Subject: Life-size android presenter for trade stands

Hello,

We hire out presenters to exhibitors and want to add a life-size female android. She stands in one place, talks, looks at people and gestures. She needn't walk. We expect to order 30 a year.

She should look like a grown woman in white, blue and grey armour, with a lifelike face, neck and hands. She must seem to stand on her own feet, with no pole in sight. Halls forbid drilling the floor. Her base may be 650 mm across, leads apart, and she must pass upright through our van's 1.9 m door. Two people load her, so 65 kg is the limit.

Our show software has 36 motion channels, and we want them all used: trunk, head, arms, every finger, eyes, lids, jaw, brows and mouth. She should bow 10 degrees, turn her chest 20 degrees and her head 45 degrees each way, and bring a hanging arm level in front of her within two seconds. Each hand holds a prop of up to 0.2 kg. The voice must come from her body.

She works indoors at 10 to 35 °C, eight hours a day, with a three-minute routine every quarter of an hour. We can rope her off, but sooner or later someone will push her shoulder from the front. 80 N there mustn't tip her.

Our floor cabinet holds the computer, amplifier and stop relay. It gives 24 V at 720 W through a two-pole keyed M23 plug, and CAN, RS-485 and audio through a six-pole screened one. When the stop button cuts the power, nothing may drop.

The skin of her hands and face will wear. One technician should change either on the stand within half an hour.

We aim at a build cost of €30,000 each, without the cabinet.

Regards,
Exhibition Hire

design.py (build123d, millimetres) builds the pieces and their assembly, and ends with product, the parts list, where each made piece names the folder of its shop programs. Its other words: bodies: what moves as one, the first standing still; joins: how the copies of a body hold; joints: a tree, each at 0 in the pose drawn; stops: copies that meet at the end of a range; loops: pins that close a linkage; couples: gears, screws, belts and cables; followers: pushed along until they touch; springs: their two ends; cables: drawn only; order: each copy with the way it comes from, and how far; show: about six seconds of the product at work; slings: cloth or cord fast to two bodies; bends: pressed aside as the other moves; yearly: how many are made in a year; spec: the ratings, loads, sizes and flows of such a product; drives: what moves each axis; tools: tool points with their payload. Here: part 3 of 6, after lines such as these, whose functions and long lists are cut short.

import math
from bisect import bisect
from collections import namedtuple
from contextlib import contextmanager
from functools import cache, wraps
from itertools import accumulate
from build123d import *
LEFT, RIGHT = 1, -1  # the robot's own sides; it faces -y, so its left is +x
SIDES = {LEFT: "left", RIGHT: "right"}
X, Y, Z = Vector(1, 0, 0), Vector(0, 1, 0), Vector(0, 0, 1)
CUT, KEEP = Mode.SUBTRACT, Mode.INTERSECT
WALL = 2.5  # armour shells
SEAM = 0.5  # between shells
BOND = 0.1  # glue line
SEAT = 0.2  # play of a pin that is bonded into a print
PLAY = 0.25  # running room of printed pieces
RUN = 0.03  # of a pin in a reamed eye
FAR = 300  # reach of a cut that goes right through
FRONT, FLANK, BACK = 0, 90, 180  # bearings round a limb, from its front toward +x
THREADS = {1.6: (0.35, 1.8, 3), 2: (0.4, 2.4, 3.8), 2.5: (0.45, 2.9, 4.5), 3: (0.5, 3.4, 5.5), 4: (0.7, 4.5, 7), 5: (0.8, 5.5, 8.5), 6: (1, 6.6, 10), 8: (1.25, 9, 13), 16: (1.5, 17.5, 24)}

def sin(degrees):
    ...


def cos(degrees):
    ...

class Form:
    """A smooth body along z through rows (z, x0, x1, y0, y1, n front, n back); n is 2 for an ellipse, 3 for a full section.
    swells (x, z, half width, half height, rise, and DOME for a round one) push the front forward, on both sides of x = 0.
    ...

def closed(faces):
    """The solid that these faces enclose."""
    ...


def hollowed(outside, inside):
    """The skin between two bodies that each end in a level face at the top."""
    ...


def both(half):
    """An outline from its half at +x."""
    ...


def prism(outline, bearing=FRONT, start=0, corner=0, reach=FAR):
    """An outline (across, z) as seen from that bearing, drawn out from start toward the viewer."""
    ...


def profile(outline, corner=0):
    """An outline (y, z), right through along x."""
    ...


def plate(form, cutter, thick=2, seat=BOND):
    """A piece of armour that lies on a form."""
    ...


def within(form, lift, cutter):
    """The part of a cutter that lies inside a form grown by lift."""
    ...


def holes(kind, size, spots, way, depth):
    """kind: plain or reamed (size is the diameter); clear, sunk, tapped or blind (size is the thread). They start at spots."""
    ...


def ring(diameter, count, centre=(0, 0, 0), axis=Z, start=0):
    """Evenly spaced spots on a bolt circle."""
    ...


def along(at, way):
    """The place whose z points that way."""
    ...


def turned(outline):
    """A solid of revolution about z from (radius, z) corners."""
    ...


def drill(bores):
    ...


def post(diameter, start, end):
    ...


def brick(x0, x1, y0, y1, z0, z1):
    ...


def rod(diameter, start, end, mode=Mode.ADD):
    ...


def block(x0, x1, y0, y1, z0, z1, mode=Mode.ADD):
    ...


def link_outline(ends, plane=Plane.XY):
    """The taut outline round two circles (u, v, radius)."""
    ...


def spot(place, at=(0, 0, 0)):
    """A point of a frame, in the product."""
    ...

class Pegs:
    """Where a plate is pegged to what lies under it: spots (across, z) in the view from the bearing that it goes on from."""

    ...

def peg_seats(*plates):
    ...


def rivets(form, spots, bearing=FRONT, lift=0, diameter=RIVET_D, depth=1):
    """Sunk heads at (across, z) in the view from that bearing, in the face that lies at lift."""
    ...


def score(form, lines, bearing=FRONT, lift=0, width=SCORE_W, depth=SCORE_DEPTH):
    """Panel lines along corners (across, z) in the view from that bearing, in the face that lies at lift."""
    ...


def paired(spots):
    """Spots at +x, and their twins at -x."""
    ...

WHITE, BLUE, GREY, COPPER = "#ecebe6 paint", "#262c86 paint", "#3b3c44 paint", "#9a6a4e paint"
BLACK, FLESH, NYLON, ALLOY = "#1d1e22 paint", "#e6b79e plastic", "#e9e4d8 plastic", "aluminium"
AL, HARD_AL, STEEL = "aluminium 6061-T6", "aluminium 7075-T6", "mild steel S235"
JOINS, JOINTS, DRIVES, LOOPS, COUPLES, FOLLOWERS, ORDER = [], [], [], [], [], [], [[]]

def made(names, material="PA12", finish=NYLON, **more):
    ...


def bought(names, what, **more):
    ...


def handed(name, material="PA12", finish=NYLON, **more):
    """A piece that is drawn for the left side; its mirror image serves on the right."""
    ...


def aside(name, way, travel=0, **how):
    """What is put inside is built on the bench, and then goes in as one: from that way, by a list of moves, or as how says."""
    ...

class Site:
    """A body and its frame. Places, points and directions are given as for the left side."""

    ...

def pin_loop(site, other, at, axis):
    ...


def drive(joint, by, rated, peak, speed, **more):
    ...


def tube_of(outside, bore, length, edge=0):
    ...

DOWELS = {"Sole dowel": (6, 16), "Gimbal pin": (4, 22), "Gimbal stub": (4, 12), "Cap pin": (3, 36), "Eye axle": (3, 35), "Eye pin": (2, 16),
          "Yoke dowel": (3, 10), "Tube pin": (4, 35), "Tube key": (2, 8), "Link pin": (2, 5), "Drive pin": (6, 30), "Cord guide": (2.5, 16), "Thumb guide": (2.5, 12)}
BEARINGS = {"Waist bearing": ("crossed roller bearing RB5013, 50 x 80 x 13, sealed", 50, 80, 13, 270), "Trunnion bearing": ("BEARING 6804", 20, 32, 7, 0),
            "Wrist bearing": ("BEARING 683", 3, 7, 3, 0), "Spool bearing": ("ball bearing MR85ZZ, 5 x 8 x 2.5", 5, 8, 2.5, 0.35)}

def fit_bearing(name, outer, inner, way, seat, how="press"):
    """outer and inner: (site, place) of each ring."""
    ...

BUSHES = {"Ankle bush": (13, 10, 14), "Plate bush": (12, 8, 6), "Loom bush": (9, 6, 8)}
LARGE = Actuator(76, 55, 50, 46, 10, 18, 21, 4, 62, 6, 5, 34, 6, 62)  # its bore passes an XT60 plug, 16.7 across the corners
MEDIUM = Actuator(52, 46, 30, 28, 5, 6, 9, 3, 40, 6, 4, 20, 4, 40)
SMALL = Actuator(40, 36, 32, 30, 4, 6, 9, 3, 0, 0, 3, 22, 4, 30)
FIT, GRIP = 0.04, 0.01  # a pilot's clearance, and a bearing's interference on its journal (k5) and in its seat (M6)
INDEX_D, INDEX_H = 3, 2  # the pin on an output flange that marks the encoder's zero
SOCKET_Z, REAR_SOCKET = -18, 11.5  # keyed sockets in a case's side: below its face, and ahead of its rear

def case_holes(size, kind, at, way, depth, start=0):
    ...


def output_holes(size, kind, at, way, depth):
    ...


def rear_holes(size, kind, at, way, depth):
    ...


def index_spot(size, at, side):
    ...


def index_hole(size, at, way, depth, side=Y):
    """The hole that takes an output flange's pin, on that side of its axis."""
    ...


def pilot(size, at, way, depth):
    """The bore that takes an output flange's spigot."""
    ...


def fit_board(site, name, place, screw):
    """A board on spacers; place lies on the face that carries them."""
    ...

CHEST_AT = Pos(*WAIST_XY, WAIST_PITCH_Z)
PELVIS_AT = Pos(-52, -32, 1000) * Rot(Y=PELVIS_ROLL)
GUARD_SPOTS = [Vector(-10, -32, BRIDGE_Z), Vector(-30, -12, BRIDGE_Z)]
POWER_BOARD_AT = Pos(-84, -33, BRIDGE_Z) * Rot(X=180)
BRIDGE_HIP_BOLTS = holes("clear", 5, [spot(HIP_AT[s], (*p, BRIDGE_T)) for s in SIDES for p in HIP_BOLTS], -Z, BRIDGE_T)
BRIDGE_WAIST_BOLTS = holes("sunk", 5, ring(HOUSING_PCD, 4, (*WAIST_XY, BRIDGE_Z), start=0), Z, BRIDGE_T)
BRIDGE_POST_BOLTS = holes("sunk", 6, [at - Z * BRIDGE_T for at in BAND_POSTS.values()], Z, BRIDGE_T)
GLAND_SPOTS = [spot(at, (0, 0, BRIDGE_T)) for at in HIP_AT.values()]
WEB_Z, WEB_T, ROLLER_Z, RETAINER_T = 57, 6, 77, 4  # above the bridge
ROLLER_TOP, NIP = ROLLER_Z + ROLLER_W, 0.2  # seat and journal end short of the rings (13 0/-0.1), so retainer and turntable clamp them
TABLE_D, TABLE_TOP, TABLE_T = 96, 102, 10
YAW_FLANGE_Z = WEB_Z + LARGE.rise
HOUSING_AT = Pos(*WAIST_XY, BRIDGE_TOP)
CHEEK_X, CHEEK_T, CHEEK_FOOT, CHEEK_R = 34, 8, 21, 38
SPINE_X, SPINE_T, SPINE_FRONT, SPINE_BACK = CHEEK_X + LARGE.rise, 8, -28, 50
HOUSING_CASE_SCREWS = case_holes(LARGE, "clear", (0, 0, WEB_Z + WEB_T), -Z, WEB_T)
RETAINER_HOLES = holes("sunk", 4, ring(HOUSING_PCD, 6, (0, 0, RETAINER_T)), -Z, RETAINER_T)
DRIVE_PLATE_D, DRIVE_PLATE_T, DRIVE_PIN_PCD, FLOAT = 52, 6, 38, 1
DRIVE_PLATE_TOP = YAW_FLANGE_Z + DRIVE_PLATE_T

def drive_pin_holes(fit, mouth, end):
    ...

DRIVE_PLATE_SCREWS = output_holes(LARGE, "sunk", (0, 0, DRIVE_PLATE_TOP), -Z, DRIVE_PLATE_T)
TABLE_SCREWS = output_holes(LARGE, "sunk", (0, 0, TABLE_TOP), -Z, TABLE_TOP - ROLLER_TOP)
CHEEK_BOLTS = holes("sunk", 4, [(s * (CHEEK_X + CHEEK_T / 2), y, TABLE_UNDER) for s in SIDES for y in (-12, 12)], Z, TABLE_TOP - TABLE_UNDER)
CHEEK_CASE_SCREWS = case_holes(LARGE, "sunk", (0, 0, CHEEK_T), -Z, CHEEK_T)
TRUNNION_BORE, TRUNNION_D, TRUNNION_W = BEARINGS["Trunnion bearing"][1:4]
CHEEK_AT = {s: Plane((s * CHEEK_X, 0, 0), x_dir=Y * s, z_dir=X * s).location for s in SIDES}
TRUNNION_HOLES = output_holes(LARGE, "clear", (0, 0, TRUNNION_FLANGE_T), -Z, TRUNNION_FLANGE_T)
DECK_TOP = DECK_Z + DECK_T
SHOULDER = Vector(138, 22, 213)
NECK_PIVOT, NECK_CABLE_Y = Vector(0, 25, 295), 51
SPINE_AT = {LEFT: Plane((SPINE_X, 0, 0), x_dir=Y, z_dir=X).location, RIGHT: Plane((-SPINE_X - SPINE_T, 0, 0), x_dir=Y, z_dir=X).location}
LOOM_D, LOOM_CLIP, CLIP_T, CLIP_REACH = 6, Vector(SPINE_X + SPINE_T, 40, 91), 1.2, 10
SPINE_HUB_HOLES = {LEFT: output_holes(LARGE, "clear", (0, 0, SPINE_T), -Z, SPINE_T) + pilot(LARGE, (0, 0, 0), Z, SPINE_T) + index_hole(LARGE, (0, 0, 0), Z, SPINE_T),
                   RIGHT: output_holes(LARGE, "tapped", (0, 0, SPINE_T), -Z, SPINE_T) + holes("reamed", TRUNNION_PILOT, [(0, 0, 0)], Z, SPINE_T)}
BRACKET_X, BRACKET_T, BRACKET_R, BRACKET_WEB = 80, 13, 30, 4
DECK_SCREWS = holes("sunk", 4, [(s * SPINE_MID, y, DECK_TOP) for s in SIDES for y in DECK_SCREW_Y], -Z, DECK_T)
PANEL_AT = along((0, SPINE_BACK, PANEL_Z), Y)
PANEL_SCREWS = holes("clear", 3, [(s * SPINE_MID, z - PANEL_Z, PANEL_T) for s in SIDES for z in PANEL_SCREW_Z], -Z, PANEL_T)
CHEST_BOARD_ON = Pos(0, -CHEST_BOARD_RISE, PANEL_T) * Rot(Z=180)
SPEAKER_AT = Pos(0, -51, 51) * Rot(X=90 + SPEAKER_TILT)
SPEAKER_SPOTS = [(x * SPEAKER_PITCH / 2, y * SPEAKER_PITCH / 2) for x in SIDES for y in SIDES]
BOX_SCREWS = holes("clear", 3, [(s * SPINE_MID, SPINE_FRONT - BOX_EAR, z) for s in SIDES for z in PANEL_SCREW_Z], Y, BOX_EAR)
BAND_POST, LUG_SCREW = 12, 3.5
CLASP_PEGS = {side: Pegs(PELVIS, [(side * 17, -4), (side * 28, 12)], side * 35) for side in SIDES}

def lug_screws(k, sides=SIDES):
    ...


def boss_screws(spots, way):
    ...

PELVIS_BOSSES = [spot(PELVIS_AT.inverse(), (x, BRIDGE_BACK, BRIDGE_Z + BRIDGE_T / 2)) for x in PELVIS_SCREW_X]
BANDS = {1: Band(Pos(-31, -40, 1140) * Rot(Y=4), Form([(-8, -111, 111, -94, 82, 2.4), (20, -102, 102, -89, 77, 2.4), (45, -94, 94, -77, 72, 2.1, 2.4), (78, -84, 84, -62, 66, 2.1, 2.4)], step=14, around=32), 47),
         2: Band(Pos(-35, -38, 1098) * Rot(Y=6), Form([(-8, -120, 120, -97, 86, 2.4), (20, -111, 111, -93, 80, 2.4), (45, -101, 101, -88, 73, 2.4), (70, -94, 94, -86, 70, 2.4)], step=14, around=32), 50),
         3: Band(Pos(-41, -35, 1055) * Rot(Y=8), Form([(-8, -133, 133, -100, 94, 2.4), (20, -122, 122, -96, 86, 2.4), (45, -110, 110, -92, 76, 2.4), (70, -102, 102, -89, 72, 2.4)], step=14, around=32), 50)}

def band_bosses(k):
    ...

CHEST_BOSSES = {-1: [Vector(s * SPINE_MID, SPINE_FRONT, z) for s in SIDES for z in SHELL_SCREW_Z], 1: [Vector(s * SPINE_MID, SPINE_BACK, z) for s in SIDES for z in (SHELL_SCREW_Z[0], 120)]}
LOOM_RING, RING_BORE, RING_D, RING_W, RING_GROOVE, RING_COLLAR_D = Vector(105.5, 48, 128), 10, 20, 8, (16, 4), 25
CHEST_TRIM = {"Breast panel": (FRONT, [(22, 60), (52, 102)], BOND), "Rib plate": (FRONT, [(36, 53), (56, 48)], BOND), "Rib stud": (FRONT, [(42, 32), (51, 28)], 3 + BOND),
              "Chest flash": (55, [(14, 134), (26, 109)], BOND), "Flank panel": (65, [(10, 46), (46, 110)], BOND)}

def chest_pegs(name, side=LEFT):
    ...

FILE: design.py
def build_waist():
    """Returns the site of the chest."""
    stand, housing = Site("stand"), Site("stand", HOUSING_AT)
    table = housing.hinge("waist yaw", "waist", (0, 0, WEB_Z), Z, 0, (-25, 25)).moved(Pos(Z=-WEB_Z))
    rotor = housing.hinge("waist drive", "waist drive", (0, 0, WEB_Z), Z).moved(Pos(Z=-WEB_Z))
    pin_loop(rotor, table, drive_pin_holes(0, DRIVE_PLATE_TOP, TABLE_TOP)[0].at, Z)
    fork = Site("waist", CHEST_AT)
    chest = fork.hinge("waist pitch", "chest", (0, 0, 0), X, 0, (-5, 15))
    with aside("pelvis", Z, 40):
        shell = housing.put("Waist housing", Z)
        drive("waist yaw", housing.motor("Waist actuator", Pos(Z=WEB_Z), (rotor, Pos(Z=WEB_Z)), -Z, 80), 30, 70, 30, brake=True)
        housing.screws("ISO4762 M4x12", HOUSING_CASE_SCREWS)
        rotor.put("Drive plate", Z, 30)
        rotor.screws("ISO10642 M5x14", DRIVE_PLATE_SCREWS)
        with aside("waist bearing", Z, 30):
            hub = table.put("Bearing hub", Z)
            for seat in drive_pin_holes(0, YAW_FLANGE_Z + FLOAT, TABLE_TOP):
                table.put("Drive pin", Z, 30, Pos(seat.at), press=hub)
            JOINS.append([fit_bearing("Waist bearing", (housing, Pos(Z=ROLLER_Z)), (table, Pos(Z=ROLLER_Z)), Z, shell), hub, "press"])
        housing.put("Bearing retainer", Z, 10, Pos(Z=ROLLER_TOP))
        housing.moved(Pos(Z=ROLLER_TOP)).screws("ISO10642 M4x12", RETAINER_HOLES)
        stand.put("Pelvis bridge", -Z, 20)
        stand.screws("ISO10642 M5x16", BRIDGE_WAIST_BOLTS)
        for word in SIDES.values():
            stand.put(f"Band post {word}", Z, 10)
        stand.screws("ISO10642 M6x20", BRIDGE_POST_BOLTS)
        fit_board(stand, "Power board", POWER_BOARD_AT, "ISO4762 M3x12")
        stand.put("Board guard", -Z, 40)
        stand.screws("ISO4762 M4x12", boss_screws(GUARD_SPOTS, -Z))
    stand.screws("ISO4762 M5x16", BRIDGE_HIP_BOLTS)
    for at in GLAND_SPOTS:
        stand.put("Cable gland", Z, 12, Pos(at))
    with aside("waist fork", Z, 30):
        table.put("Turntable", Z)
        fork.put("Drive cheek", Z, 10, CHEEK_AT[LEFT])
        with aside("idle side", Z, 10):  # an anvil backs the inner ring through the cheek while the trunnion is pressed in
            idle = fork.put("Idle cheek", Z, 10, CHEEK_AT[RIGHT])
            seat = CHEEK_AT[RIGHT] * Pos(Z=CHEEK_T - TRUNNION_W)
            idler = fit_bearing("Trunnion bearing", (fork, seat), (chest, seat), -X, idle)
            with aside("right spine", -X, 25):
                chest.put("Spine plate right", -X, 10, SPINE_AT[RIGHT])
                trunnion = chest.moved(CHEEK_AT[RIGHT] * Pos(Z=SPINE_X + SPINE_T - CHEEK_X))
                trunnion.put("Trunnion", Z, 25, press=idler)
                trunnion.screws("ISO4762 M5x12", TRUNNION_HOLES)
            fit_neck_drive(RIGHT)
        table.screws("ISO10642 M4x16", CHEEK_BOLTS)
    table.screws("ISO10642 M5x25", TABLE_SCREWS)
    drive("waist pitch", fork.motor("Waist actuator", CHEEK_AT[LEFT], (chest, CHEEK_AT[LEFT]), [(-12.4, 0, 0), (0, -90, 0)]), 30, 70, 20, brake=True)
    fork.moved(CHEEK_AT[LEFT]).screws("ISO10642 M4x16", CHEEK_CASE_SCREWS)
    with aside("left spine", X, 10):
        chest.put("Spine plate left", X, 10, SPINE_AT[LEFT])
        fit_neck_drive(LEFT)
    chest.moved(SPINE_AT[LEFT]).screws("ISO4762 M5x16", SPINE_HUB_HOLES[LEFT][:LARGE.out_n])
    return chest


def dress_abdomen():
    stand, pelvis = Site("stand"), Site("stand", PELVIS_AT)
    front = pelvis.put("Pelvis front", -Y, 120)
    stand.screws(f"TAPPING {LUG_SCREW}x22", lug_screws("pelvis"))
    pelvis.put("Pelvis back", Y, 120)
    pelvis.screws("ISO4762 M4x12", boss_screws(PELVIS_BOSSES, Y))
    rim = pelvis.put("Belly rim", -Y, glue=front)
    under = pelvis.put("Belly shield", -Y, glue=rim)
    pelvis.put("Pelvis tab", -Y, glue=front)
    for side in SIDES:
        Site("stand", PELVIS_AT, side).put("Hip clasp", CLASP_PEGS[LEFT].way, 10, glue=front)
    for k in (4, 3, 2, 1):
        site = Site("stand", BANDS[k].at) if k in BANDS else pelvis
        if k in BANDS:
            under = site.put(f"Flank band {k}", (0, -1, 0.05), 130)
            stand.screws(f"TAPPING {LUG_SCREW}x22", lug_screws(k))
            site.put(f"Back band {k}", Y, 140)
            site.screws("ISO4762 M4x12", boss_screws(band_bosses(k), Y))
            for side in SIDES:
                Site("stand", BANDS[k].at, side).put(f"Flank tab {k}", X, 20, glue=under)
        site.put(f"Belly inlay {k}", -Y, 10, glue=site.put(f"Belly plate {k}", -Y, glue=under))

def build_chest(chest):
    with aside("loudspeaker", chest.way(-Y), 40):
        chest.put("Speaker box", Z)
        baffle = chest.moved(SPEAKER_AT)
        baffle.put("Loudspeaker", Z, 30)
        baffle.screws("TAPPING 2.9x9.5", holes("clear", 3, [(*p, 2) for p in SPEAKER_SPOTS], -Z, 2))
    chest.screws("ISO4762 M3x10", BOX_SCREWS)
    chest.put("Board panel", Y, 10, PANEL_AT)
    chest.moved(PANEL_AT).screws("ISO4762 M3x8", PANEL_SCREWS)
    fit_board(chest, "Chest board", PANEL_AT * CHEST_BOARD_ON, "ISO4762 M3x10")
    for side in SIDES:
        half = Site("chest", CHEST_AT, side)
        half.put("Loom clip", X, 15, Pos(LOOM_CLIP), Rot(Y=180))
        half.screws("ISO4762 M3x8", holes("clear", 3, [LOOM_CLIP + X * 2 * CLIP_T], -X, 0))
    deck = chest.put("Chest deck", Z, 135)
    chest.screws("ISO10642 M4x14", DECK_SCREWS)
    chest.put("Plate bush", Z, 8, Pos(0, NECK_CABLE_Y, DECK_TOP), press=deck)


def dress_chest(chest):
    front = chest.put("Breastplate", -Y, 150)
    chest.screws("ISO4762 M4x12", boss_screws(CHEST_BOSSES[-1], -Y))
    for side in SIDES:
        Site("chest", CHEST_AT, side).put("Loom ring", Y, 15, along(LOOM_RING, X))
    chest.put("Back shell", Y, 100)
    chest.screws("ISO4762 M4x10", boss_screws(CHEST_BOSSES[1], Y))
    collar = chest.put("Collar", -Y, 60, glue=front)
    chest.put("Chest badge", -Y, 20, glue=collar)
    for side in SIDES:
        half = Site("chest", CHEST_AT, side)
        for name in CHEST_TRIM:
            half.put(name, chest_pegs(name).way, 8, glue=front)


# ---------------------------------------------------------------- Arms, drawn for the left side as they hang

UPPER_ARM, FOREARM, TWIST_SEAM = 245, 230, 109
Pose = namedtuple("Pose", "pitch roll twist elbow turn wrist")
ARM_HANG = 12  # the arm hangs this far out from plumb, its sleeve 2 mm off the flank; the roll counts on from there
ARM_POSE = {LEFT: Pose(43, 37, 39, 71, 100, -24), RIGHT: Pose(10, 20, -32, 73, -80, 14)}

# Shoulder
LEAF, FOOT_T = 5, 8
HUB_START, YOKE_X = BRACKET_X + MEDIUM.rise - SHOULDER.X, -35
HUB_LENGTH, HUB_D = YOKE_X - HUB_START, 30
SHOULDER_DRIVE = (8, 11, 60)  # the gear's mean and peak torque, and the speed; the level arm with its load asks 5.3 N m
ROLL_FACE, MOUNT_T, YOKE_HALF = 18, 4, 17
CAP_HINGE, CAP_LUG = Vector(-31, 0, 30), 13
LEAD_RISE, LEAD_SLANT = 9.5, 35  # the roll drive's lead leaves the hub above its axis
SHOULDER_HUB_HOLES = (output_holes(MEDIUM, "clear", (0, 0, HUB_LENGTH), -Z, HUB_LENGTH) + index_hole(MEDIUM, (0, 0, 0), Z, HUB_LENGTH, -Y)
                      + holes("reamed", INDEX_D - 2 * GRIP, [index_spot(MEDIUM, (0, 0, HUB_LENGTH), X)], -Z, HUB_LENGTH))
HUB_LEAD_WAY = Vector(0, -sin(LEAD_SLANT), -cos(LEAD_SLANT))
HUB_LEAD_HOLE = holes("plain", 5, [Vector(0, LEAD_RISE, HUB_LENGTH) - HUB_LEAD_WAY * 2], HUB_LEAD_WAY, 17)


def shoulder_hub_outline():
    r, spigot, end = HUB_D / 2, (MEDIUM.spigot - FIT) / 2, HUB_LENGTH
    return [(MEDIUM.spigot / 2, 0), (r - 0.5, 0), (r, 0.5), (r, end), (spigot, end), (spigot, end + 2), (MEDIUM.bore / 2, end + 2), (MEDIUM.bore / 2, 10), (MEDIUM.spigot / 2, 10)]


@made("Shoulder hub", AL, "black anodised aluminium")
def make_shoulder_hub():
    with BuildPart() as hub:
        add(turned(shoulder_hub_outline()))
        drill(SHOULDER_HUB_HOLES + HUB_LEAD_HOLE)
    return hub.part


YOKE_HUB_SCREWS = output_holes(MEDIUM, "sunk", (YOKE_X + LEAF, 0, 0), -X, LEAF)
YOKE_CASE_SCREWS = case_holes(MEDIUM, "sunk", (0, ROLL_FACE + MOUNT_T, 0), -Y, MOUNT_T)
CAP_MOUNT_SPOTS = [Vector(YOKE_X + LEAF / 2, y, YOKE_HALF) for y in (-6, 6)]
YOKE_HOLES = (YOKE_HUB_SCREWS + pilot(MEDIUM, (YOKE_X, 0, 0), X, LEAF) + YOKE_CASE_SCREWS + holes("reamed", MEDIUM.collar, [(0, ROLL_FACE, 0)], Y, MOUNT_T)
              + [b for s in SIDES for b in index_hole(MEDIUM, (YOKE_X, 0, 0), X, LEAF, Y * s) + holes("plain", 7.5, [(YOKE_X, 0, s * (LEAD_RISE + 2))], X, LEAF)]
              + holes("blind", 2.5, CAP_MOUNT_SPOTS, -Z, 4.5) + holes("blind", 2.5, [at - Z * 2 * YOKE_HALF for at in CAP_MOUNT_SPOTS], Z, 4.5))


def leaf(plane, radius, half, length):
    """Outline of a bracket's leaf: round about the origin, and half wide at x = -length."""
    slant = math.degrees(math.atan2(half, length) + math.acos(radius / math.hypot(length, half)))
    u, v = -radius * cos(slant), radius * sin(slant)
    corners = [(u, -v), (-length, -half), (-length, half), (u, v)]
    return plane * Face(Wire([*map(Edge.make_line, corners, corners[1:]), Edge.make_three_point_arc((u, v), (radius, 0), (u, -v))]))


@made("Shoulder yoke", HARD_AL, "black anodised aluminium")
def make_shoulder_yoke():
    with BuildPart() as yoke:
        extrude(leaf(Plane((0, ROLL_FACE, 0), X, Y), MEDIUM.d / 2, YOKE_HALF, -YOKE_X - LEAF), MOUNT_T, dir=Y)
        block(YOKE_X, YOKE_X + LEAF, -YOKE_HALF, ROLL_FACE + MOUNT_T, -YOKE_HALF, YOKE_HALF)
        drill(YOKE_HOLES)
    return yoke.part


ROLL_FLANGE, TWIST_TOP, ARM_FOOT = ROLL_FACE + MEDIUM.rise, -42, 20
TWIST_FACE = TWIST_TOP - MEDIUM.length
TWIST_FLANGE = TWIST_FACE - MEDIUM.rise
ARM_OUT_SCREWS = output_holes(MEDIUM, "sunk", (0, ROLL_FLANGE + LEAF, 0), -Y, LEAF)
ARM_REAR_SCREWS = rear_holes(MEDIUM, "sunk", (0, 0, TWIST_TOP + FOOT_T), -Z, FOOT_T)
# A sleeve's screws: the way outward, and the point on the frame. No sleeve has them all on one line.
TOP_SLEEVE_SPOTS = [(X * s, Vector(s * ARM_FOOT, y, TWIST_TOP + FOOT_T / 2)) for s in SIDES for y in (-7.5, 7.5)]
ARM_BRACKET_HOLES = (ARM_OUT_SCREWS + pilot(MEDIUM, (0, ROLL_FLANGE, 0), Y, LEAF) + ARM_REAR_SCREWS + index_hole(MEDIUM, (0, ROLL_FLANGE + LEAF, 0), -Y, LEAF, -Z)
                     + [b for out, at in TOP_SLEEVE_SPOTS for b in holes("blind", 3, [at], -out, 9)])


@made("Arm bracket", HARD_AL, "black anodised aluminium")
def make_arm_bracket():
    with BuildPart() as bracket:
        extrude(leaf(Plane((0, ROLL_FLANGE, 0), Z, Y), 17, ARM_FOOT, -TWIST_TOP - FOOT_T), LEAF, dir=Y)
        block(-ARM_FOOT, ARM_FOOT, -ARM_FOOT, ROLL_FLANGE + LEAF, TWIST_TOP, TWIST_TOP + FOOT_T)
        drill(ARM_BRACKET_HOLES)
    return bracket.part


ARM_TUBE_D, ARM_TUBE_BORE, ARM_HUB_D, ARM_HUB_H = 32, 30, 36, 20  # the hub's screws come out through the tube
ELBOW_FACE, FORK_LOW, FORK_HIGH, FORK_HALF = 14, 30, 44, 19
TUBE_SEAT, TUBE_PIN_Z, NOTCH_PLAY = FORK_LOW + 2, 4, 0.05  # the tube stands on a shoulder at each end, and its notches straddle a cross pin there
ARM_TUBE_LENGTH = UPPER_ARM - TUBE_SEAT + TWIST_FLANGE - LEAF
TUBE_PIN_D, TUBE_PIN_LENGTH = DOWELS["Tube pin"]
ARM_HUB_SCREWS = output_holes(MEDIUM, "sunk", (0, 0, LEAF), -Z, LEAF)
ARM_HUB_HOLES = ARM_HUB_SCREWS + index_hole(MEDIUM, (0, 0, 0), Z, LEAF) + holes("reamed", TUBE_PIN_D - 2 * GRIP, [(0, ARM_HUB_D / 2, LEAF + TUBE_PIN_Z)], -Y, ARM_HUB_D)


def arm_hub_outline():
    socket = ARM_TUBE_D / 2 + BOND / 2
    return [(MEDIUM.spigot / 2, 0), (ARM_HUB_D / 2, 0), (ARM_HUB_D / 2, ARM_HUB_H), (socket + 0.5, ARM_HUB_H), (socket, ARM_HUB_H - 0.5), (socket, LEAF), (MEDIUM.spigot / 2, LEAF)]


@made("Arm hub", AL, "black anodised aluminium")
def make_arm_hub():
    with BuildPart() as hub:
        add(turned(arm_hub_outline()))
        drill(ARM_HUB_HOLES)
    return hub.part


@bought("Upper-arm tube", f"carbon fibre tube {ARM_TUBE_D} x {ARM_TUBE_BORE} x {ARM_TUBE_LENGTH:.0f}, cut and notched to order", finish="black plastic", grams=18)
def make_upper_arm_tube():
    half, depth = (TUBE_PIN_D + NOTCH_PLAY) / 2, TUBE_PIN_Z + 2.5
    with BuildPart() as tube:
        add(tube_of(ARM_TUBE_D, ARM_TUBE_BORE, ARM_TUBE_LENGTH, 0.3))
        for end in (0, ARM_TUBE_LENGTH):
            block(-half, half, -FAR, FAR, end - depth, end + depth, CUT)
    return tube.part


# Elbow: the origin is on its axis.
FORK_CASE_SCREWS = case_holes(MEDIUM, "sunk", (ELBOW_FACE + MOUNT_T, 0, 0), -X, MOUNT_T, start=90)
FORK_SPOTS = [(Y * s, Vector(x, s * FORK_HALF, FORK_HIGH - 5)) for x in (-15, 14) for s in SIDES]
FORK_SOCKET = holes("reamed", ARM_TUBE_D + BOND, [(0, 0, FORK_HIGH)], -Z, FORK_HIGH - TUBE_SEAT) + holes("plain", 26, [(0, 0, TUBE_SEAT)], -Z, TUBE_SEAT - FORK_LOW + 0.5)
FORK_HOLES = (FORK_CASE_SCREWS + holes("reamed", MEDIUM.collar, [(ELBOW_FACE, 0, 0)], X, MOUNT_T) + FORK_SOCKET + [b for out, at in FORK_SPOTS for b in holes("blind", 2.5, [at], -out, 6)]
              + holes("reamed", TUBE_PIN_D - 2 * GRIP, [(0, FORK_HALF, TUBE_SEAT + TUBE_PIN_Z)], -Y, 2 * FORK_HALF))


@made("Elbow fork", HARD_AL, "black anodised aluminium")
def make_elbow_fork():
    with BuildPart() as fork:
        extrude(leaf(Plane((ELBOW_FACE, 0, 0), -Z, X), MEDIUM.d / 2, FORK_HALF, FORK_LOW), MOUNT_T, dir=X)
        block(-FORK_HALF - 1, ELBOW_FACE + MOUNT_T, -FORK_HALF, FORK_HALF, FORK_LOW, FORK_HIGH)
        drill(FORK_HOLES)
    return fork.part


ELBOW_FLANGE, TURN_TOP, FORE_FOOT, FORE_FOOT_T = ELBOW_FACE + MEDIUM.rise, -41, 16, 8
TURN_FACE = TURN_TOP - SMALL.length
TURN_FLANGE = TURN_FACE - SMALL.rise
FORE_OUT_SCREWS = output_holes(MEDIUM, "sunk", (ELBOW_FLANGE + LEAF, 0, 0), -X, LEAF)
FORE_REAR_SCREWS = rear_holes(SMALL, "sunk", (0, 0, TURN_TOP + FORE_FOOT_T), -Z, FORE_FOOT_T)
FORE_SPOTS = [(out, Vector(x, y, TURN_TOP + FORE_FOOT_T / 2)) for out, x, y in ((X, ELBOW_FLANGE + LEAF, -7), (X, ELBOW_FLANGE + LEAF, 7), (-X, -FORE_FOOT, 0))]
FORE_PORT = 14  # lets the hand's lead bend into the hollow shaft at three diameters' radius
COVER_PCD, COVER_FLOOR = 32, 3
COVER_SPOTS = ring(COVER_PCD, 6, (ELBOW_FLANGE + LEAF, 0, 0), X)[4:]
FORE_BRACKET_HOLES = (FORE_OUT_SCREWS + pilot(MEDIUM, (ELBOW_FLANGE, 0, 0), X, LEAF) + FORE_REAR_SCREWS + holes("plain", FORE_PORT, [(0, 0, TURN_TOP)], Z, FORE_FOOT_T)
                      + index_hole(MEDIUM, (ELBOW_FLANGE + LEAF, 0, 0), -X, LEAF, Z) + [b for out, at in FORE_SPOTS for b in holes("blind", 2.5, [at], -out, 6)] + holes("tapped", 2.5, COVER_SPOTS, -X, LEAF))


@made("Forearm bracket", HARD_AL, "black anodised aluminium")
def make_forearm_bracket():
    with BuildPart() as bracket:
        extrude(leaf(Plane((ELBOW_FLANGE, 0, 0), Z, X), 17, FORE_FOOT, -TURN_TOP - FORE_FOOT_T), LEAF, dir=X)
        block(-FORE_FOOT, ELBOW_FLANGE + LEAF, -FORE_FOOT, FORE_FOOT, TURN_TOP, TURN_TOP + FORE_FOOT_T)
        drill(FORE_BRACKET_HOLES)
    return bracket.part


FORE_TUBE_D, FORE_TUBE_BORE, FORE_TUBE_LENGTH, FORE_HUB_D, FORE_HUB_H = 14, 12, 104, 32, 22
FORE_HUB_SCREWS = output_holes(SMALL, "clear", (0, 0, LEAF), -Z, LEAF)
TUBE_KEY_D, TUBE_KEY_AT = DOWELS["Tube key"][0], Vector(0, -FORE_TUBE_D / 2, 0)  # stands in a notch in the tube's end
FORE_HUB_HOLES = FORE_HUB_SCREWS + index_hole(SMALL, (0, 0, 0), Z, LEAF) + holes("reamed", TUBE_KEY_D - 2 * GRIP, [TUBE_KEY_AT], Z, LEAF)


def forearm_hub_outline():
    plug = (FORE_TUBE_BORE - BOND) / 2
    return [(SMALL.spigot / 2, 0), (FORE_HUB_D / 2, 0), (FORE_HUB_D / 2, LEAF), (plug, LEAF), (plug, FORE_HUB_H - 0.4), (plug - 0.4, FORE_HUB_H), (SMALL.spigot / 2, FORE_HUB_H)]


@made("Forearm hub", AL, "black anodised aluminium")
def make_forearm_hub():
    with BuildPart() as hub:
        add(turned(forearm_hub_outline()))
        drill(FORE_HUB_HOLES)
    return hub.part


TUBE_PINS = (6, 13.5)  # screws through the former into the tube, from its lower end
LEAD_SLOT, LEAD_SLOT_W = (24, 33), 5  # where the hand's lead leaves the tube, from its upper end


@bought("Forearm tube", f"carbon fibre tube {FORE_TUBE_D} x {FORE_TUBE_BORE} x {FORE_TUBE_LENGTH}, cut and drilled to order", finish="black plastic", grams=7)
def make_forearm_tube():
    with BuildPart() as tube:
        add(tube_of(FORE_TUBE_D, FORE_TUBE_BORE, FORE_TUBE_LENGTH, 0.3))
        drill(holes("plain", 2.9, [(0, 0, FORE_TUBE_LENGTH - z) for z in TUBE_PINS], -X, FORE_TUBE_D))
        extrude(link_outline([(0, z, LEAD_SLOT_W / 2) for z in LEAD_SLOT], Plane.XZ), FORE_TUBE_D, both=True, mode=CUT)
        block(-(TUBE_KEY_D + NOTCH_PLAY) / 2, (TUBE_KEY_D + NOTCH_PLAY) / 2, -FAR, FAR, 0, 4, CUT)
    return tube.part


# ---------------------------------------------------------------- Arm armour

ARM = Form([(-245, -31, 31, -31, 33, 2.4), (-205, -33, 33, -34, 35, 2.4), (-150, -35, 35, -36, 37, 2.3), (-100, -35.5, 35.5, -37, 37, 2.3), (-45, -35, 35, -36, 37, 2.6), (-10, -35, 35, -36, 37, 2.6),
            (20, -33, 32, -34, 34, 2.6)], step=20)
CUFF_ARM = Form([(-92, -31, 31, -31, 31, 2), (-70, -32, 32, -32, 32, 2.1), (-40, -31, 32, -32, 34, 2.4), (-5, -29, 31, -30, 34, 2.4)], step=14)
CAP = Form([(-28, -38, 47, -45, 45, 2.7), (5, -38, 45, -44, 44, 2.6), (22, -38, 36, -40, 40, 2.5), (33, -36, 22, -32, 32, 2.4), (39.5, -28, 4, -16, 16, 2.2), (41, -18, -8, -5, 5, 2)], step=7.2)
ELBOW_Z = -UPPER_ARM
SLEEVE_FLOOR = 3
CUFF_TOP, CUFF_END = -68, -88
# Where cables pass the sleeves, and their heading there
LOOM_PORT, HAND_LEAD_PORT = (Vector(-23, 29, -134), Vector(0.55, -0.7, -0.45).normalized()), (Vector(33.5, 2, -146), Vector(0.62, 0, -0.78))
LOOP_PORT, CUFF_PORT = (Vector(-19, -24, TURN_TOP - REAR_SOCKET), X), (Vector(28, 27, -75), Vector(-1, -0.1, 0).normalized())
LOOM_MOUTH = LOOM_PORT[0] - LOOM_PORT[1] * 4
SHOULDER_PLATE_PEGS, ARMPIT_PEGS = Pegs(ARM, [(-2, -38), (6, -62)]), Pegs(ARM, [(0, -52), (0, -76)], -FLANK)
BICEPS_PEGS, TRICEPS_PEGS = Pegs(ARM, [(0, ELBOW_Z + 63), (0, ELBOW_Z + 94)]), Pegs(ARM, paired([(13, ELBOW_Z + 40)]), BACK)
ELBOW_GUARD_PEGS = Pegs(CUFF_ARM, [(-8, -24), (8, -54)], BACK)


def sleeve_screws(spots, m):
    return [b for out, at in spots for b in holes("clear", m, [at + out * SLEEVE_FLOOR], -out, SLEEVE_FLOOR)]


def sleeve_bosses(form, spots, m):
    """Cups from the sleeve's wall to the frame."""
    add([within(form, -WALL / 2, post(THREADS[m][2] + 2.4, at + out * BOND, at + out * 40)) for out, at in spots])
    drill(sleeve_screws(spots, m) + [b for out, at in spots for b in holes("plain", THREADS[m][2] + 0.6, [at + out * SLEEVE_FLOOR], out, 40)])


LOW_SLEEVE_SPOTS = [(out, at + Z * ELBOW_Z) for out, at in FORK_SPOTS[:3]]


@handed("Shoulder sleeve", finish=WHITE)
def make_shoulder_sleeve():
    with BuildPart() as sleeve:
        add(ARM.wall(-WALL, 0) & prism([(-FAR, -TWIST_SEAM + SEAM), (FAR, -TWIST_SEAM + SEAM), (FAR, 4), (27, 4), (27, -12), (10, -29), (-FAR, -31)], start=-FAR))
        sleeve_bosses(ARM, TOP_SLEEVE_SPOTS, 3)
        drill([b for bearing, z in ((50, -36), (55, -92), (-50, -88)) for at in [ARM.spot(bearing, z, 1)] for b in holes("plain", 4, [at.origin], -at.z_dir, 2.2)])
        score(ARM, [[(-3, z), (4, z - 2)] for z in (-50, -64, -78)], 60, width=2, depth=1.5)  # vents
        peg_seats(SHOULDER_PLATE_PEGS, ARMPIT_PEGS)
    return sleeve.part


@handed("Shoulder plate", "resin", GREY)
def make_shoulder_plate():
    with BuildPart() as shield:
        add(plate(ARM, prism([(-12, -33), (11, -31), (26, -17), (24, -42), (16, -68), (-10, -68)], corner=2), 1.6))
        SHOULDER_PLATE_PEGS.add()
    return shield.part


@handed("Armpit plate", "resin", GREY)
def make_armpit_plate():
    with BuildPart() as shield:
        add(plate(ARM, prism([(-24, -36), (-14, -36), (-11, -43), (11, -43), (14, -36), (24, -36), (26, -46), (22, -70), (6, -86), (-24, -80)], -FLANK, corner=2), 1.6))
        ARMPIT_PEGS.add()
    return shield.part


@handed("Upper-arm sleeve", finish=WHITE)
def make_upper_arm_sleeve():
    with BuildPart() as sleeve:
        add(ARM.wall(-WALL, 0) & profile([(-FAR, -TWIST_SEAM - SEAM), (FAR, -TWIST_SEAM - SEAM), (FAR, ELBOW_Z + 16), (24, ELBOW_Z + 16), (14, ELBOW_Z + 29), (-14, ELBOW_Z + 31), (-24, ELBOW_Z + 36),
                                          (-FAR, ELBOW_Z + 36)]))
        sleeve_bosses(ARM, LOW_SLEEVE_SPOTS, 2.5)
        add(profile([(-FAR, ELBOW_Z), (-FAR, ELBOW_Z + 54), (-28, ELBOW_Z + 54), (-24.5, ELBOW_Z + 33), (-24.5, ELBOW_Z)]) & brick(-13, FAR, -FAR, FAR, -FAR, 0), mode=CUT)
        rod(MEDIUM.d + 4, (-FAR, 0, ELBOW_Z), (FAR, 0, ELBOW_Z), CUT)
        add(prism([(-8, -115), (14, -115), (14, -123), (8, -123), (8, -133), (-8, -133)], -FLANK, corner=1.5), mode=CUT)  # cable window
        rod(13, LOOM_MOUTH, LOOM_MOUTH + LOOM_PORT[1] * BUSHES["Loom bush"][2])
        hood = Solid.make_cone(7.5, 4.5, 38, Plane(HAND_LEAD_PORT[0] + HAND_LEAD_PORT[1] * 6, z_dir=(-sin(10), 0, cos(10))))  # over the hand's lead
        add(hood - ARM.solid(-WALL / 2, ARM.beside(hood)))
        for at, way in (LOOM_PORT, HAND_LEAD_PORT):
            rod(BUSHES["Loom bush"][0], at - way * 14, at + way * 14, CUT)
        rod(12, LOOM_MOUTH, LOOM_MOUTH - LOOM_PORT[1] * 10, CUT)
        rivets(ARM, paired([(19, ELBOW_Z + 62)]))
        peg_seats(BICEPS_PEGS, TRICEPS_PEGS)
        drill([b for bearing, z in ((50, -122), (-125, -132)) for at in [ARM.spot(bearing, z, 1)] for b in holes("plain", 4, [at.origin], -at.z_dir, 2.2)])
    return sleeve.part


@made("Biceps plate", "resin", GREY)
def make_biceps_plate():
    with BuildPart() as shield:
        add(plate(ARM, prism(both([(13, ELBOW_Z + 57), (7, ELBOW_Z + 100)]), corner=2), 1.8))
        BICEPS_PEGS.add()
    return shield.part


@made("Triceps guard", "resin", BLUE)
def make_triceps_guard():
    with BuildPart() as guard:
        add(plate(ARM, prism(both([(20, ELBOW_Z + 18), (23, ELBOW_Z + 40), (14, ELBOW_Z + 62)]), BACK, corner=3), 3))
        score(ARM, [[(-24, ELBOW_Z + 28), (24, ELBOW_Z + 28)]], BACK, 3 + BOND)
        rivets(ARM, paired([(12, ELBOW_Z + 54)]), BACK, 3 + BOND, 3.5)
        TRICEPS_PEGS.add()
    return guard.part


@handed("Forearm sleeve", finish=WHITE)
def make_forearm_sleeve():
    with BuildPart() as sleeve:
        add(CUFF_ARM.wall(-WALL, 0) & profile([(-FAR, CUFF_END + 8), (FAR, CUFF_END + 8), (FAR, -14), (26, -14), (14, -28), (-13, -31), (-29, -56), (-FAR, -56)]))
        sleeve_bosses(CUFF_ARM, FORE_SPOTS, 2.5)
        rod(MEDIUM.d + 4, (-FAR, 0, 0), (FAR, 0, 0), CUT)
        for (at, way), reach in ((LOOP_PORT, 16), (CUFF_PORT, 24)):
            rod(8, at - way * 16, at + way * reach, CUT)
        score(CUFF_ARM, [[(-6, -26), (-6, CUFF_TOP)]], -FLANK)
        peg_seats(ELBOW_GUARD_PEGS)
    return sleeve.part


@handed("Elbow guard", "resin", BLUE)
def make_elbow_guard():
    with BuildPart() as guard:
        add(plate(CUFF_ARM, prism(both([(20, -18), (28, -30), (27, -52), (18, -62)]), BACK, corner=3), 2.5))
        score(CUFF_ARM, [[(-27, -25), (27, -25)]], BACK, 2.5 + BOND)
        ELBOW_GUARD_PEGS.add()
    return guard.part


@handed("Cuff", "resin", BLUE)
def make_cuff():
    with BuildPart() as cuff:
        add(plate(CUFF_ARM, brick(-FAR, FAR, -FAR, FAR, CUFF_END, CUFF_TOP), 3.5))
        add(plate(CUFF_ARM, prism(both([(13, CUFF_END + 1), (10, CUFF_TOP - 1)]), 135), 10, 2))  # cable guide
        score(CUFF_ARM, [[(-9, CUFF_END + 7), (9, CUFF_END + 7)]], -FLANK, 3.5 + BOND, 5, 1.5)  # a sunk slot
        rod(7, CUFF_PORT[0] - CUFF_PORT[1] * 20, CUFF_PORT[0] + CUFF_PORT[1] * 24, CUT)
    return cuff.part


@made("Elbow cover", "resin", BLUE)
def make_elbow_cover():
    with BuildPart() as cover:
        add(turned([(4, 0), (24, 0), (24, 3), (21, 5.5), (9, 5.5), (8, 4), (4, 4)]))
        pockets = ring(COVER_PCD, 6, (0, 0, COVER_FLOOR))
        drill(holes("plain", 5, pockets, Z, 3) + holes("clear", 2.5, pockets[4:], -Z, COVER_FLOOR))
    return cover.part


CAP_MOUNT_T, CAP_FOOT, CAP_RANGE = 4.5, -22, 40  # the cap rests on its feet until the arm lifts it
# A torsion spring on the hinge pin presses a bar between the feet down with 21 N mm or more; the cap's weight opens it with 4 N mm at most
CAP_SPRING_WIRE, CAP_SPRING_R, CAP_SPRING_PITCH, CAP_SPRING_TURNS, CAP_SPRING_LEGS, CAP_SPRING_WIND = 0.7, 2.5, 0.8, 7.75, (12, 9.5), 60
CAP_SPRING_AT, CAP_BAR_Z = CAP_HINGE + Y * 7.5, -CAP_SPRING_R - CAP_SPRING_WIRE / 2


@made("Cap spring", "spring steel", "steel")
def make_cap_spring():
    r, wire, length, (foot, arm) = CAP_SPRING_R, CAP_SPRING_WIRE, CAP_SPRING_TURNS * CAP_SPRING_PITCH, CAP_SPRING_LEGS
    with BuildPart() as spring:
        with BuildSketch(Plane.XZ.offset(-CAP_SPRING_PITCH / 2)):
            Circle(r + CAP_SPRING_PITCH / 2)
            Circle(r - CAP_SPRING_PITCH / 2, mode=CUT)
        extrude(amount=length + CAP_SPRING_PITCH)
        rod(wire, (r, 0, -foot), (r, 0, 0))
        rod(wire, (0, -length, -r), (arm, -length, -r))
    return spring.part


@made("Cap mount", finish=BLACK)
def make_cap_mount():
    with BuildPart() as mount:
        block(YOKE_X - 1.5, CAP_FOOT + 1, -18, 18, YOKE_HALF, YOKE_HALF + CAP_MOUNT_T)
        for side in SIDES:
            block(YOKE_X - 0.5, YOKE_X + LEAF + 1.5, side * (CAP_LUG - 3.5), side * CAP_LUG, YOKE_HALF, CAP_HINGE.Z)
            rod(8, CAP_HINGE + Y * side * (CAP_LUG - 3.5), CAP_HINGE + Y * side * CAP_LUG)
            add(brick(0, 8, side * (CAP_LUG - 3.5), side * CAP_LUG, CAP_BAR_Z, -0.5).moved(Pos(CAP_HINGE) * Rot(Y=-CAP_RANGE)))  # stops the cap's bar
        block(YOKE_X + LEAF + 2, 0, -5.5, 5.5, 0, FAR, CUT)  # the roll drive's lead
        drill(holes("clear", 2.5, CAP_MOUNT_SPOTS, Z, CAP_MOUNT_T) + holes("plain", 3 + SEAT, [CAP_HINGE - Y * 20], Y, 40) + holes("plain", 1.2, [CAP_SPRING_AT + X * (CAP_SPRING_R - 0.23)], -Z, 20))
    return mount.part


@made("Shoulder cap", finish=BLUE)
def make_shoulder_cap():
    hem = [(-33, 19), (-27, 18), (-26, -12), (-12, -23), (2, -15), (24, -12), (32, -2), (46, 6), (FAR, 6)]
    with BuildPart() as cap:
        add(CAP.solid() & prism([*hem, (FAR, FAR), (-33, FAR)], start=-FAR))
        add(CAP.solid(-WALL), mode=CUT)
        add(CAP.wall(-1, 1.8) & prism([(-24, -7), (-11, -18), (1, -11), (22, -8), (30, 1), (46, 9), (FAR, 9), (FAR, 16), (24, 12), (6, 2), (-20, 4)], start=-FAR))
        for side in SIDES:
            add(within(CAP, -1, brick(CAP_HINGE.X - 1.5, CAP_FOOT, side * (CAP_LUG + PLAY), side * 18, CAP_HINGE.Z, FAR)))
            block(CAP_FOOT - 4, CAP_FOOT, side * (CAP_LUG + PLAY), side * 18, YOKE_HALF + CAP_MOUNT_T, CAP_HINGE.Z + 1)
            rod(8, CAP_HINGE + Y * side * (CAP_LUG + PLAY), CAP_HINGE + Y * side * 18)
        block(-FAR, CAP_HINGE.X + 5, -CAP_LUG - PLAY, CAP_LUG + PLAY, 0, CAP_HINGE.Z + 5, CUT)
        for bearing, across in ((FRONT, 24), (BACK, -24)):
            rivets(CAP, [(across, 3)], bearing, 1.8, 4)
        block(CAP_FOOT - 3, CAP_FOOT, -18, 18, CAP_HINGE.Z + CAP_BAR_Z - 2.5, CAP_HINGE.Z + CAP_BAR_Z)
        drill(holes("plain", 3 + PLAY, [CAP_HINGE - Y * 50], Y, 100) + holes("plain", 2.2, [(x, y, 20) for x in (-14, -7, 0, 7) for y in (-27, -21)], Z, 30))
    return cap.part


# ---------------------------------------------------------------- Hands: the origin is on the wrist axis, the palm faces -x

SKIN, SQUEEZE = 1.6, 0.1  # wall of the hand skins, and how far they are stretched
WRIST_Z = -FOREARM
SKIN_TOP = FOREARM + CUFF_END + 5
HAND_ROWS = [(-87.5, -3.5, 3.5, -29, 29, 3), (-85.5, -7, 7, -34, 34, 3.2), (-80, -11, 11, -37.5, 37.5, 3.4), (-72, -12.5, 12.3, -38, 38, 3.3), (-58, -14.5, 13, -38, 37, 3), (-34, -17, 14, -36, 33, 2.7),
             (-12, -17, 16, -29, 28, 2.5), (10, -16.5, 16.5, -25.5, 25.5, 2.5), (40, -18.5, 18.5, -25, 25, 2.3), (80, -23, 23, -26.5, 26.5, 2.1), (120, -27, 27, -28, 28, 2), (SKIN_TOP, -27, 27, -27, 27, 2),
             (SKIN_TOP + 8, -27, 27, -27, 27, 2)]
HAND = Form(HAND_ROWS, step=6)
FAN, FAN_R, FAN_STEP, KNUCKLE = Vector(0, 0, 180), 260, 4.1, 7  # the fingers radiate from FAN; their pivots lie KNUCKLE beyond the palm's end
KNUCKLE_RANGE = 80
# Place at the knuckle, bone lengths, the knuckle's angle as drawn on each side, and the cheek that carries the cord
Digit = namedtuple("Digit", "at size pose cheek")
BONES = {"long": (40, 42), "short": (31, 35)}
THUMB_AT = Pos(-21, -42, -50) * Rot(X=-26) * Rot(Y=14) * Rot(Z=-40)


def fanned(place):
    return Pos(FAN) * Rot(X=(place - 1.5) * FAN_STEP) * Pos(Z=-FAN_R - KNUCKLE)


DIGITS = {"thumb": Digit(THUMB_AT, "short", {LEFT: 14, RIGHT: 14}, 1), "index": Digit(fanned(0), "long", {LEFT: 14, RIGHT: 28}, 1), "middle": Digit(fanned(1), "long", {LEFT: 54, RIGHT: 28}, 1),
          "ring": Digit(fanned(2), "long", {LEFT: 54, RIGHT: 28}, -1), "little": Digit(fanned(3), "short", {LEFT: 54, RIGHT: 28}, 1)}
# The first bone is forked at both ends, over a tongue of the palm and one of the tip
BONE_R, FORK, TONGUE, EYE_R, CHEEK_RIM = 6.2, 5.2, 2.5, 3.4, 4.7
# All four pins are tight in the tongues and run in the reamed eyes of bone and link, which leaves the middle joint under 3 degrees of play
FINGER_PIN_D, FINGER_PIN_LENGTH, FINGER_PIN_HOLE = 2, 10, 1.95
# A crossed steel link from the palm's tongue to the tip's bends the middle joint with the knuckle; its pins lie at these points of the two tongues
PALM_CRANK, TIP_CRANK = Vector(cos(48), 0, -sin(48)) * 4.2, Vector(-cos(35), 0, -sin(35)) * 3.5
LINK_PIN_D, LINK_EYE, LINK_BAR, LINK_SHEET = DOWELS["Link pin"][0], 2, 1.8, 0.8
LINK_SLOT = LINK_SHEET / 2 + PLAY
# One cord runs from the spool round both sides of a groove in the first bone's cheek, so the loop keeps its length
CORD_D, CORD_X, CORD_Y, CORD_TURN = 0.5, 4.1, 4, 1.5
# Each end has a stopper knot (175 N) behind a ferrule. That of the closing strand sits on the bone, that of the opening strand on a spring, which keeps 11 N in the loop
CLOSING_SEAT, OPENING_SEAT, FERRULE_D, FERRULE_H, KNOT_ROOM = Vector(-2, 3.6, -15), Vector(2.6, 3.3, -9.5), 3, 1.5, 3
CORD_SPRING_WIRE, CORD_SPRING_D, CORD_SPRING_COILS, CORD_SPRING_FREE, CORD_SPRING_FITTED = 0.5, 3.2, 10, 12, 8.5
SPRING_CUP, CUP_SLIT = 2.5, 2  # the spring's upper end stands in a cup, which is slit where its wall would be too thin to print
MOTOR_FACE, MOTOR_LENGTH, MOTOR_PITCH, MOTOR_HALF, PALM_TOP = -56, 29, 11.6, 6.1, -19  # each motor floats in its pocket, so its shaft carries torque alone
# A spool runs in two ball bearings, one on each side of its drum; the nearer takes 77 N at the current limit, and is rated 90 N static
SPOOL_D, SPOOL_BORE, SPOOL_ENDS, SPOOL_SEATS, DRUM_R, DRUM_Z, DRUM_W, SET_SCREW_Z, SHAFT_END = 8.4, 3, (0.5, 14.5), (4.5, 12), 2.4, 8.3, 2, 2.4, 7.3
JOURNAL_D, SPOOL_SEAT_D, SPOOL_SEAT_W = BEARINGS["Spool bearing"][1:4]
CORD_R = DRUM_R + CORD_D / 2
SPOOL_RATIO = round(CORD_X / CORD_R, 2)
SPOOL_TURNS = {"thumb": (-90, -SPOOL_RATIO), "little": (0, -SPOOL_RATIO)}  # at mid stroke the cord's hole faces away from the guide, which these two have on another side
MOTOR_AT = {name: Pos(0, (k - 2) * MOTOR_PITCH - 1, MOTOR_FACE) * Rot(X=180) for k, name in enumerate(DIGITS)}
MOTOR_AT["thumb"] = Pos(0, MOTOR_AT["thumb"].position.Y, -34)  # its spool faces the wrist
# A polished steel pin beside each spool turns the cord toward the knuckle.
GUIDE_PINS = {name: "Thumb guide" if name == "thumb" else "Cord guide" for name in DIGITS}
GUIDE_D = DOWELS["Cord guide"][0]
GUIDE_R = (GUIDE_D + CORD_D) / 2
GUIDE_SIDE = {"index": -1, "middle": -1, "ring": -1, "little": 1}
GUIDE_AT = {name: Plane((0, MOTOR_AT[name].position.Y + way * MOTOR_PITCH / 2, MOTOR_FACE - DRUM_Z - GUIDE_R), x_dir=Y * way, z_dir=X).location for name, way in GUIDE_SIDE.items()}
GUIDE_AT["thumb"] = Plane((-10, -26, -27.2), x_dir=-X, z_dir=(0, -cos(26), sin(26))).location
SERVO_HALF, WRIST_ARM = 13, (15, 19)


def link_span(size, knuckle=0, curl=0):
    """From the link's pin in the palm to its pin in the tip."""
    return spot(Rot(Y=knuckle) * Pos(Z=-BONES[size][0]) * Rot(Y=curl), TIP_CRANK) - PALM_CRANK

def curl_at(size, knuckle):
    """The angle that the link gives the middle joint: 100 degrees at the knuckle's 80."""
    low, high = 0, 120
    for _ in range(30):
        curl = (low + high) / 2
        low, high = (curl, high) if link_span(size, knuckle, curl).length > link_span(size).length else (low, curl)
    return low


def cord_run(name, face):
    """Where a strand leaves its guide, and where it meets the knuckle; face is 1 on the back of the hand, -1 in the palm."""
    return spot(GUIDE_AT[name], (GUIDE_R, 0, face * CORD_R)), spot(DIGITS[name].at, (face * CORD_X, DIGITS[name].cheek * CORD_Y, 0))


def crosswise(diameter, half, at=Vector()):
    return post(diameter, at - Y * half, at + Y * half)


def bone_tongue(crank, root, slot):
    """A tongue about its pivot, with a lobe round the link's pin; root and the link's slot are (x0, x1, z0, z1)."""
    tongue = Solid.extrude(link_outline([(0, 0, EYE_R), (crank.X, crank.Z, 2.3)], Plane.XZ.offset(TONGUE)), Y * 2 * TONGUE) + brick(*root[:2], -TONGUE, TONGUE, *root[2:])
    return tongue.cut(brick(*slot[:2], -LINK_SLOT, LINK_SLOT, *slot[2:]), crosswise(FINGER_PIN_HOLE, FORK), crosswise(FINGER_PIN_HOLE, FORK, crank))


def on_cheek(at, cheek):
    return Vector(at.X, cheek * at.Y, at.Z)


def cord_turn(angle):
    """The centre of the bend that leads the closing strand out of its groove, and its point that far round."""
    centre = Vector(-cos(KNUCKLE_RANGE), 0, -sin(KNUCKLE_RANGE)) * (CORD_X + 0.25 + CORD_TURN) + Y * CORD_Y
    return centre, centre + Vector(cos(KNUCKLE_RANGE - angle), 0, sin(KNUCKLE_RANGE - angle)) * CORD_TURN


@made({f"First bone {size}": size for size in BONES}, finish=FLESH)
def make_first_bone(size):
    length, groove = BONES[size][0], CORD_X + 0.25
    with BuildPart() as bone:
        extrude(link_outline([(0, 0, CHEEK_RIM), (0, -length, EYE_R + 0.6)], Plane.XZ.offset(FORK)), 2 * FORK, dir=Y)
        add(turned([(0, 6), (8, 6), (8, -3), (BONE_R - 0.1, -KNUCKLE - 1), (BONE_R - 0.1, -length - 6), (0, -length - 6)]), mode=KEEP)
        block(-FAR, FAR, -TONGUE - PLAY, TONGUE + PLAY, -FAR, FAR, CUT)
        rod(2 * BONE_R, (0, 0, -KNUCKLE), (0, 0, KNUCKLE - length))
        add(prism([(-9, 0), (5.6, 0), (-0.4, -length), (-9, -length)], start=-LINK_SLOT, reach=LINK_SLOT), mode=CUT)
        pocket, (centre, start), end = CORD_SPRING_D + PLAY, cord_turn(0), cord_turn(95)[1]
        ways = [Solid.revolve(Face(Wire.make_circle(0.5, Plane((0, CORD_Y, -groove), z_dir=X))), 270, Axis.Y), post(1.2, (groove + 0.1, CORD_Y, 0.5), OPENING_SEAT - Z * 0.3),
                Solid.revolve(Face(Wire.make_circle(0.6, Plane(start, z_dir=Y.cross(start - centre)))), 100, Axis(centre, Y)), post(1.3, end, CLOSING_SEAT - Z * 0.3)]
        ways.append(post(pocket, OPENING_SEAT, OPENING_SEAT - Z * SPRING_CUP))
        for seat, width, room in ((CLOSING_SEAT, pocket, FERRULE_H + KNOT_ROOM), (OPENING_SEAT, CUP_SLIT, SPRING_CUP),
                                  (OPENING_SEAT - Z * SPRING_CUP, pocket, CORD_SPRING_FITTED - SPRING_CUP + FERRULE_H + KNOT_ROOM)):  # open to the outside
            ways.append(Solid.extrude(link_outline([(seat.X, seat.Y, width / 2), (2 * seat.X, 2 * seat.Y, width / 2)], Plane.XY.offset(seat.Z)), -Z * room))
        add([*ways, *(way.mirror(Plane.XZ) for way in ways)], mode=CUT)
        drill(first_bone_holes(size))
    return bone.part


def first_bone_holes(size):
    return holes("reamed", FINGER_PIN_D + RUN, [(0, FORK, z) for z in (0, -BONES[size][0])], -Y, 2 * FORK)


@made("Cord spring", "spring steel", "steel")
def make_cord_spring():
    return tube_of(CORD_SPRING_D, CORD_SPRING_D - 2 * CORD_SPRING_WIRE, CORD_SPRING_FITTED)


@bought("Cord ferrule", f"brass cord stop {FERRULE_D} x 0.7 x {FERRULE_H}, rounded bore", material="brass", finish="brass")
def make_cord_ferrule():
    return tube_of(FERRULE_D, 0.7, FERRULE_H, 0.1)


@made({f"Tip bone {size}": size for size in BONES}, finish=FLESH)
def make_tip_bone(size):
    length = BONES[size][1]
    with BuildPart() as bone:
        add(turned([(0, -KNUCKLE), (BONE_R - 0.8, -KNUCKLE), (BONE_R - 0.4, -KNUCKLE - 4), (BONE_R - 0.6, -17), (3.5, 7 - length), (2, 4.5 - length), (0, 4.5 - length)]))
        add(bone_tongue(TIP_CRANK, (-4.5, EYE_R - 0.1, -KNUCKLE - 1, -1), (-9, -0.6, -4.2, 9)))
    return bone.part


@made({f"Finger link {size}": size for size in BONES}, "stainless steel 304", "stainless steel")
def make_finger_link(size):
    length = link_span(size).length
    with BuildPart() as link:
        with BuildSketch():
            Rectangle(length, LINK_BAR, align=(Align.MIN, Align.CENTER))
            with Locations((0, 0), (length, 0)):
                Circle(LINK_EYE)
        extrude(amount=LINK_SHEET)
        drill(finger_link_holes(size))
    return link.part


def finger_link_holes(size):
    return holes("reamed", LINK_PIN_D + RUN, [(x, 0, LINK_SHEET) for x in (0, link_span(size).length)], -Z, LINK_SHEET)


@bought("Finger pin", f"centre-grooved pin ISO 8742 {FINGER_PIN_D} x {FINGER_PIN_LENGTH}", material="steel", finish="steel")
def make_finger_pin():
    with BuildPart() as pin:
        add(crosswise(FINGER_PIN_D, FINGER_PIN_LENGTH / 2))
        chamfer(pin.edges().filter_by(GeomType.CIRCLE), 0.2)
    return pin.part


FINGER_R = BONE_R + SKIN - SQUEEZE
# Sections (z, x0, x1, y0, y1) over a knuckle, and from there into the palm: a finger's root, and the ball of the thumb
KNUCKLE_ROWS = (*((z, -FINGER_R, FINGER_R, -FINGER_R, FINGER_R) for z in (-16, -12)), (-3, -9.2, 9.2, -8.5, 8.5), (KNUCKLE, -9.6, 9.6, -8.7, 8.7))
FINGER_ROOT = ((2 * KNUCKLE, -7, 7, -6, 6),)
THENAR = ((KNUCKLE + 9, -11.5, 11.5, -10.5, 11), (KNUCKLE + 22, -11, 12, -12, 14), (KNUCKLE + 42, -4, 9, -2, 11))


def inset(rows, by):
    return [(z, x0 + by, x1 - by, y0 + by, y1 - by) for z, x0, x1, y0, y1 in rows]


def curled(rows, bends=(), levels=()):
    """A body through elliptic sections, lofted in lengths that meet at these levels."""
    form = Form([(*row, 2) for row in rows], around=12, bends=bends)
    ends = [0, *map(form.run_at, levels), form.stations[-1]]
    lengths = [[form.section(run, 0) for run in (a, *(a + (b - a) * k / 13 for k in range(1, 13)), b)] for a, b in zip(ends, ends[1:])]
    return closed([Face(lengths[0][0]), *(Shell.make_loft(sections).face() for sections in lengths), Face(lengths[-1][-1])])


@cache
def finger_bodies(size, angle, root):
    """The outside of a finger with its nail, and the inside, from the tip into the palm."""
    (first, tip), r, curl = BONES[size], FINGER_R, curl_at(size, angle)
    end, bends, levels = -first - tip, [(-first, curl, 22), (0, angle, 20)], [-first, 0]
    halves = [(end, 1.5, 1.5), (end + 1.5, 3.6, 4), (end + 6, 5.3, 5.9), (-first - 17, r - 0.6, r - 0.6), (-first - 11, r - 0.4, r - 0.4), (-first, r + 0.3, r + 0.3), (11 - first, r, r)]
    rows = [*((z, -x, x, -y, y) for z, x, y in halves), *KNUCKLE_ROWS, *root]
    bore = [(end + 2, -1.2, 1.2, -1.2, 1.2), (end + 3, -2.6, 2.6, -2.9, 2.9), *inset(rows[2:], SKIN)]
    nail = curled([(-0.5, 2, 3.4, -1.5, 1.5), (2, 1.6, 4.8, -3.4, 3.4), (8, 1.4, 6, -4.2, 4.2), (12, 1.6, 6.4, -4, 4), (15, 2.4, 5.4, -2.5, 2.5)])
    return curled(rows, bends, levels) + nail.moved(Rot(Y=angle) * Pos(Z=-first) * Rot(Y=curl) * Pos(Z=-tip)), curled(bore, bends, levels)


def palm_end(beyond=0):
    """All that lies short of the finger roots."""
    return post(2 * (FAN_R + beyond), FAN - X * 150, FAN + X * 150)


@cache
def hand_skin_bodies(side):
    """The outside and the inside of a glove, as for the left, bent as it sits."""
    angle = ARM_POSE[side].wrist
    form, bent = Form(HAND_ROWS[:-1], step=6, bends=[(0, angle, 40)]), Rot(Y=angle)
    fingers, bores = zip(*([body.moved(bent * digit.at) for body in finger_bodies(digit.size, digit.pose[side], THENAR if name == "thumb" else FINGER_ROOT)] for name, digit in DIGITS.items()))
    return form.solid() + fingers, (form.solid(-SKIN) & palm_end(-SQUEEZE).moved(bent)) + bores


# All skins are platinum silicone of Shore 00-30, under 0.09 MPa at double length.
@made({f"Hand skin {word}": side for side, word in SIDES.items()}, "silicone", FLESH)
def make_hand_skin(side):  # one seamless glove from the cuff to the fingertips
    with BuildPart() as skin:
        add(hollowed(*hand_skin_bodies(side)))
    return skin.part if side == LEFT else mirror(skin.part, Plane.YZ)


HORN_SCREWS = holes("clear", 2, ring(9, 4, (0, WRIST_ARM[1] - 2, 0), Y), -Y, 2)
WRIST_SEAT, WRIST_W = BEARINGS["Wrist bearing"][2:4]
WRIST_SEAT_HOLE = holes("reamed", WRIST_SEAT + 0.02, [(0, -SERVO_HALF - 1 - WRIST_W, 0)], Y, WRIST_W)  # the bearing is bonded in
LID_ENDS, SPOOL_ROOM = (-77.5, -29), SPOOL_D / 2 + 0.3
LID_FLOOR = 1.3
LID_SCREWS = holes("clear", 2, [(MOTOR_HALF + LID_FLOOR, y, -73.7) for y in (-18.6, 0, 18.6)], -X, LID_FLOOR)


def winch_room():
    """Pockets for a motor, its spool's hub and the two bearings, open toward the back of the hand; the step between the first two locates the motor."""
    r = (SPOOL_SEAT_D + BOND) / 2
    seats = Solid.extrude(link_outline([(0, 0, r), (20, 0, r)]), Z * (SPOOL_ENDS[1] + 0.6))
    return seats + [brick(-MOTOR_HALF, 30, -5.1, 5.1, -MOTOR_LENGTH - 0.1, 0.1), brick(-SPOOL_ROOM, 30, -5.1, 5.1, 0, SPOOL_SEATS[0] + 0.1)]
